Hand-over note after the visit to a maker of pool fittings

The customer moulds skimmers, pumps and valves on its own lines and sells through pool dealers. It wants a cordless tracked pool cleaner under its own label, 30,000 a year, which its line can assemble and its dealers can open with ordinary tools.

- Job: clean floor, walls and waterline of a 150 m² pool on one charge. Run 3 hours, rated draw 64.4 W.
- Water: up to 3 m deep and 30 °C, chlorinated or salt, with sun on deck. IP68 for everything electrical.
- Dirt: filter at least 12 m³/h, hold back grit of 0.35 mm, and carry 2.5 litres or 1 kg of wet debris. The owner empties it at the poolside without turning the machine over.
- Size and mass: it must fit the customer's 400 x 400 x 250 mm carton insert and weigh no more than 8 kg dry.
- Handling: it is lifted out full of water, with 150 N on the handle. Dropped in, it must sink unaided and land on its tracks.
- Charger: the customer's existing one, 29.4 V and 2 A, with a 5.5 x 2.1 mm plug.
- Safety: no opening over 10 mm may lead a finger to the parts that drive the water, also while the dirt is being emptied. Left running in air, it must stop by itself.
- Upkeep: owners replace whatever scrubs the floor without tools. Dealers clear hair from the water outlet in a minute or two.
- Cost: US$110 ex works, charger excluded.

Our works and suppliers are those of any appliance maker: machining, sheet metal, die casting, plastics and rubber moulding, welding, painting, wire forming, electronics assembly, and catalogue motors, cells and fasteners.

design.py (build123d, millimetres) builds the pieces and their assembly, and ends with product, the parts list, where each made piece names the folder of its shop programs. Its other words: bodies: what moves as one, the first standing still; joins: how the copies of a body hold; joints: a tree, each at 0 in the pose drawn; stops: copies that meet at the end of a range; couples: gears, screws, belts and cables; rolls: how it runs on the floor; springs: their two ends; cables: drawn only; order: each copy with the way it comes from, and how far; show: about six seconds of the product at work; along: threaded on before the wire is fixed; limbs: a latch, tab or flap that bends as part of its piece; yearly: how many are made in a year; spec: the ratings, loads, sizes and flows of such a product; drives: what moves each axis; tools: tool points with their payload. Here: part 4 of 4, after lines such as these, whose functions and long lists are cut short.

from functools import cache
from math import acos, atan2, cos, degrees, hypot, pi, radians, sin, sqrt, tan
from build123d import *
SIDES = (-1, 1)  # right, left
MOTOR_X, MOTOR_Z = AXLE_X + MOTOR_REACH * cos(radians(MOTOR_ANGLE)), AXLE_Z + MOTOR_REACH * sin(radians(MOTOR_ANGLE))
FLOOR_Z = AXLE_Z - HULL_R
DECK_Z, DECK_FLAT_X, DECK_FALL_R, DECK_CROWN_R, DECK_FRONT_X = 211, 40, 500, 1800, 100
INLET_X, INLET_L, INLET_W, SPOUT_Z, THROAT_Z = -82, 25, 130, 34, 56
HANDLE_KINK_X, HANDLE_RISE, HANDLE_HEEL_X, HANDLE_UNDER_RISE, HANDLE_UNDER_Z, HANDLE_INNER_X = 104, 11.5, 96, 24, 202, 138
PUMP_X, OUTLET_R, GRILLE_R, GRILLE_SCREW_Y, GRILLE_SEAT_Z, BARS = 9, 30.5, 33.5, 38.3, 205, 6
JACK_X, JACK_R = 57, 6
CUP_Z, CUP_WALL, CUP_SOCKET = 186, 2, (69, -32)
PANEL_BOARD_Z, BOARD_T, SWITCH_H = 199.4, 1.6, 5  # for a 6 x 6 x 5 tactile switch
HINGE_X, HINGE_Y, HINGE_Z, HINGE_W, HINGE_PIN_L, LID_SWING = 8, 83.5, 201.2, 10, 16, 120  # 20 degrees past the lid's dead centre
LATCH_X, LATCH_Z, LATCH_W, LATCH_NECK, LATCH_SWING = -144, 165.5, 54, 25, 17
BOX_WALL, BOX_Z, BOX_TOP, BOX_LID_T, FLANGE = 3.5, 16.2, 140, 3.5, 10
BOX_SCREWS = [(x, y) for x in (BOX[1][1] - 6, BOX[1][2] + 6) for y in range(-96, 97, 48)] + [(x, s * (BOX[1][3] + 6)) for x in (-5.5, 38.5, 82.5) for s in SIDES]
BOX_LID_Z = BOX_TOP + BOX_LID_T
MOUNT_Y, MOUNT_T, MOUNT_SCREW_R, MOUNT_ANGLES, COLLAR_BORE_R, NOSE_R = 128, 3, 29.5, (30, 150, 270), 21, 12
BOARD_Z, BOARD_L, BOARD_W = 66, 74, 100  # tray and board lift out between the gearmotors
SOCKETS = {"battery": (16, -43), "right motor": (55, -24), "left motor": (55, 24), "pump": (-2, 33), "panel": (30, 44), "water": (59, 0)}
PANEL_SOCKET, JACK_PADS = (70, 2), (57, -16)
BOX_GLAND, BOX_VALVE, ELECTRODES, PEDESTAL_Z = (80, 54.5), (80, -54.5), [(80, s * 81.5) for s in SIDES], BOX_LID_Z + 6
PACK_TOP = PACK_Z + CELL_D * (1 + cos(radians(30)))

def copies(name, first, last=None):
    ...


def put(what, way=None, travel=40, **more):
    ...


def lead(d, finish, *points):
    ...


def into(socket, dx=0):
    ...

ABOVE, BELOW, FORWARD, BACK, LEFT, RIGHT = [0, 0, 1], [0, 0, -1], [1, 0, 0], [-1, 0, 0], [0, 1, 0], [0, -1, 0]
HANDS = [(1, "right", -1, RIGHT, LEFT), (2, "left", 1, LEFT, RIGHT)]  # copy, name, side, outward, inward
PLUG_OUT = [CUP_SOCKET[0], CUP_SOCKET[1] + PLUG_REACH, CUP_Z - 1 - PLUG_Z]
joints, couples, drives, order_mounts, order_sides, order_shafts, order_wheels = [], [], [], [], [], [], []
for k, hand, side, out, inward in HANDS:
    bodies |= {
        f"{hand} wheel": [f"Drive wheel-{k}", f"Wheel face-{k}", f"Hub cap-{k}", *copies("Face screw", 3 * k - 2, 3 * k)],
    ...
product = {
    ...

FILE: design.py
    # Rails: pack 25.2 V, 9.0 Ah, 2.3 A mean (57.5 W: 3.5 hours on nine tenths of it) and 5.2 A peak, behind its protection board, the main board's 10 A fuse
    # and its power switch; 3.3 V, 0.1 A from the board's regulator, behind that switch too.
    # Right and left gearmotor (0.35 A at work, 0.55 A rated, limited to 1.3 A): an H-bridge each, by a six-core lead that also brings back the Hall pulses.
    # Pump motor (1.55 A at work, limited to 2.5 A by shunt and comparator): the three-phase bridge, by three wires; the controller reads its current and its faults.
    # Water electrodes: alternating current through 4.7 kohm, by a wire each; dry, or under a mere film, they stop all motors.
    # Button, lamps and charging socket (29.4 V, 2 A): the panel board, by one round lead that is plugged in under the panel's cup; charge and ground have two poles each,
    # so its eight-pole plug on the main board fits no motor's socket.
    # The button turns the power switch on, and only the controller's pulses keep it on: the next press, or a controller that hangs, cuts all drives. No brakes, no fan.
    # Each lead from the box lid is 200 long or more and lies in a loop, so it is plugged in with the lid held 120 above the box; the panel lifts out 150 on its own.
    "cables": [
        *(lead(2.4, colour, ([16 + d, -84, PACK_TOP - 1], ABOVE), ([16 + d, -84, 78], ABOVE), ([16 + d, -63.5, 97], LEFT), into("battery", d))
            for d, colour in ((-2, "red rubber"), (2, "black rubber"))),
        *(lead(3, "black rubber", ([MOTOR_X, side * (MOUNT_Y - 77), MOTOR_Z], inward), ([SOCKETS[f"{hand} motor"][0], side * 24, 84], BELOW), into(f"{hand} motor"))
            for _, hand, side, _, inward in HANDS),
        *(lead(1.8, f"{colour} rubber", ([3 + d, 18.5, 96], LEFT), ([3 + d, 52, 116], [0, 1, 0.5]), ([3 + d, 88, 121], LEFT), ([1 + d, 106, 100], BELOW), ([d, 86, 78], RIGHT),
            ([SOCKETS["pump"][0] + d, 42, 93], RIGHT), ([SOCKETS["pump"][0] + d, SOCKETS["pump"][1], 83], BELOW), into("pump", d))
            for d, colour in ((-4, "yellow"), (0, "blue"), (4, "green"))),
        lead(4, "black rubber", (PLUG_OUT, LEFT), ([66, 22, 165], [-0.4, 1, 0.2]), ([48, 56, 170], [-0.4, 1, 0]), ([43, 86, 172], LEFT), ([61, 104, 173], FORWARD),
            ([BOX_GLAND[0], 86, 180], [0, -1, 0.3]), ([BOX_GLAND[0], 69, 183], RIGHT), ([*BOX_GLAND, BOX_LID_Z + 25], BELOW), ([*BOX_GLAND, BOX_LID_Z - 7], BELOW),
            ([BOX_GLAND[0], 40, 122], RIGHT), ([78, -16, 121], RIGHT), ([60, -34, 121], BACK), ([42, -16, 119], LEFT), ([38, 24, 112], [-0.2, 1, -0.5]),
            ([*SOCKETS["panel"], 86], BELOW), into("panel")),
        lead(1.5, "black rubber", ([*CUP_SOCKET, CUP_Z + 7], [0, 1, 0.6]), ([CUP_SOCKET[0], -24, 195], LEFT), ([70, -8, 190], LEFT), ([*PANEL_SOCKET, PANEL_BOARD_Z - 5], [0, 0.6, 1])),
        *(lead(1.2, "blue rubber", ([x - 11, y, BOX_TOP - 0.8], [-1, 0, -0.6]), ([46, s * 96, 130], [-1, s * 0.5, 0]), ([28, s * 100, 129], BACK), ([15, s * 82, 129], [0, -s, 0]),
            ([44, s * 34, 130], [0.6, -s, 0]), ([60, s * 5, 108], BELOW), ([SOCKETS["water"][0], s * 1.25, BOARD_Z + BOARD_T + 6], BELOW))
            for s, (x, y) in zip(SIDES, ELECTRODES)),
        *(lead(1.2, colour, ([JACK_X + d, 0, DECK_Z - 13], BELOW), ([JACK_X + d, -8, 190], RIGHT), ([JACK_PADS[0] + d, JACK_PADS[1], PANEL_BOARD_Z], ABOVE))
            for d, colour in ((-2, "red rubber"), (2, "black rubber"))),
    ],
    "order": [
        put("Chassis-1"), put("Drain flap-1", BACK, 30), put("Ballast-1", ABOVE, 120),
        {"group": "sealed box", "steps": [
            put("Motor box-1"), put("Battery-1", ABOVE, 130), *order_mounts,
            {"group": "tray", "steps": [put("Battery tray-1"), put("Battery pad-1", BELOW, 10), put("Main board-1", ABOVE, 15),
                put(copies("Board screw", 4), ABOVE, 15)]},
            put("@tray", ABOVE, 100), put(copies("Tray screw", 4), ABOVE, 100), put("Box gasket-1", ABOVE, 10),
            {"group": "pump", "steps": [
                put("Box lid-1"), put(["Bearing outer ring-3", "Bearing inner ring-3"], BELOW, 15), put("Lip seal-3", ABOVE, 20), put("Lip seal-4", ABOVE, 20),
                put("Heat spreader-1", BELOW, 15), put(["Pump motor-1", "Pump shaft-1"], BELOW, 50), put(copies("Pump motor screw", 4), ABOVE),
                put(copies("Electrode O-ring", 2), ABOVE, 15), put(copies("Electrode", 2), ABOVE, 30), put(copies("Ring terminal", 2), BELOW, 12),
                put(copies("Electrode nut", 2), BELOW, 12),
                put(["Gland washer-1", "Gland washer-3"], ABOVE, 25), put(["Gland-1", "Relief valve-1"], ABOVE, 30), put(["Gland nut-1", "Gland nut-3"], BELOW, 15),
                put("Desiccant-1", BELOW, 15)]},
            put("@pump", ABOVE, 120), put(copies("Flange screw", len(BOX_SCREWS)), ABOVE, 20),
            put("Impeller-1", ABOVE, 20), put("Impeller screw-1", ABOVE, 15), put("Pump duct-1", ABOVE), put(copies("Duct screw", 3), ABOVE)]},
        put("@sealed box", ABOVE, 120), put(copies("Box foot screw", 4), BELOW, 25), *order_sides, *order_shafts, *order_wheels, put("Float-1", ABOVE, 60),
        {"group": "filter", "steps": [
            put("Basket-1"), put("Inlet flap-1", ABOVE, 140),
            *(put(name, way, 10) for name, way in (("Long mesh-1", FORWARD), ("Short mesh-1", LEFT), ("Long mesh-2", BACK), ("Short mesh-2", RIGHT))),
            put("Basket cover-1", ABOVE, 50)]},
        put("@filter", ABOVE, 130),
        {"group": "top", "steps": [
            put("Shell-1"),
            {"group": "bow", "steps": [put("Handle-1"), put("Handle grip-1", BELOW, 30), put(copies("Grip screw", 4), BELOW, 25)]},
            put("@bow", ABOVE, 50), put(copies("Handle rear screw", 2) + copies("Handle screw", 2), BELOW, 130),
            *({"group": f"{hand} hinge", "steps": [put(f"Hinge arm-{k}"), put(f"Hinge pin-{k}", out, 15)]} for k, hand, _, out, _ in HANDS),
            put("@right hinge", BELOW, 130), put("@left hinge", BELOW, 130), put(copies("Hinge keeper", 2), path=[[0, 0, -3], [16, 0, 0], [0, 0, -130]]),
            put(copies("Keeper screw", 4), BELOW, 130),
            {"group": "cover", "steps": [
                put("Lid-1"), put("Latch spring-1", BELOW, 30),
                {"group": "latch", "steps": [put("Latch base-1"), {"group": "lever", "steps": [put("Latch lever-1"), put("Latch pin-1", LEFT, 45)]},
                                             put("@lever", ABOVE, 30, turn={"at": [LATCH_X, 0, LATCH_Z], "axis": LEFT, "angle": 75})]},
                put("@latch", BELOW), put(copies("Latch screw", 2), BELOW, 30)]},
            put("@cover", path=[[-2.6, 0, 0], [0, 0, 70]]), put(copies("Arm screw", 4), BELOW, 130)]},
        put("@top", ABOVE, 130), put(copies("Shell screw", 4), BELOW, 130),
        {"group": "controls", "steps": [
            put("Panel-1"), put("Lamp lens-1", BELOW, 15), put("Button-1", ABOVE, 15), put("Socket O-ring-1", ABOVE, 10), put("Charging socket-1", ABOVE, 20),
            put("Socket nut-1", BELOW, 15), put("Panel board-1", BELOW, 15), put(copies("Panel board screw", 4), BELOW, 12),
            {"group": "cup", "steps": [put("Panel cup-1"), put("Gland washer-2", BELOW, 10), put("Panel socket-1", BELOW, 15), put("Gland nut-2", ABOVE, 30)]},
            put("@cup", BELOW, 30), put("Panel plug-1", BELOW, 15)]},  # its lead reaches out through the deck, so the plug is tightened in the open
        put("@controls", ABOVE, 65), put(copies("Panel screw", 2), ABOVE, 20), put("Port cap-1", ABOVE, 15),
        put("Grille-1", ABOVE, 30), put(copies("Grille screw", 2), ABOVE, 20),
    ],
    "show": [
        {"move": {"impeller": 540, "inlet flap": 60}, "seconds": 0.4},
        {"move": {"roll": 450, "impeller": 2160}, "seconds": 1.8, "steady": True},
        {"move": {"roll": 150, "impeller": 3240}, "seconds": 1.2, "steady": True},
        {"move": {"latch": LATCH_SWING, "inlet flap": 0}, "seconds": 0.4}, {"move": {"lid": LID_SWING}, "seconds": 1.1}, {"move": {"basket": 170}, "seconds": 1.3},
    ],
    "spec": {"size": [360, 354, 220], "grams": 7100, "volts": 25.2, "watts": 64.4, "ip": 68, "run_hours": 3,
             "flows": [{"of": "water", "bar": 0.05, "in": [INLET_X, 0, FLOOR_Z + 3], "out": [PUMP_X, 15, DECK_Z - 4], "open": {"inlet flap": 60}, "bore": 30}],
             "loads": [{"on": "Handle-1", "newtons": 150, "way": ABOVE, "at": [150, 0, HANDLE_UNDER_Z]}]},  # lifted out full of water
}
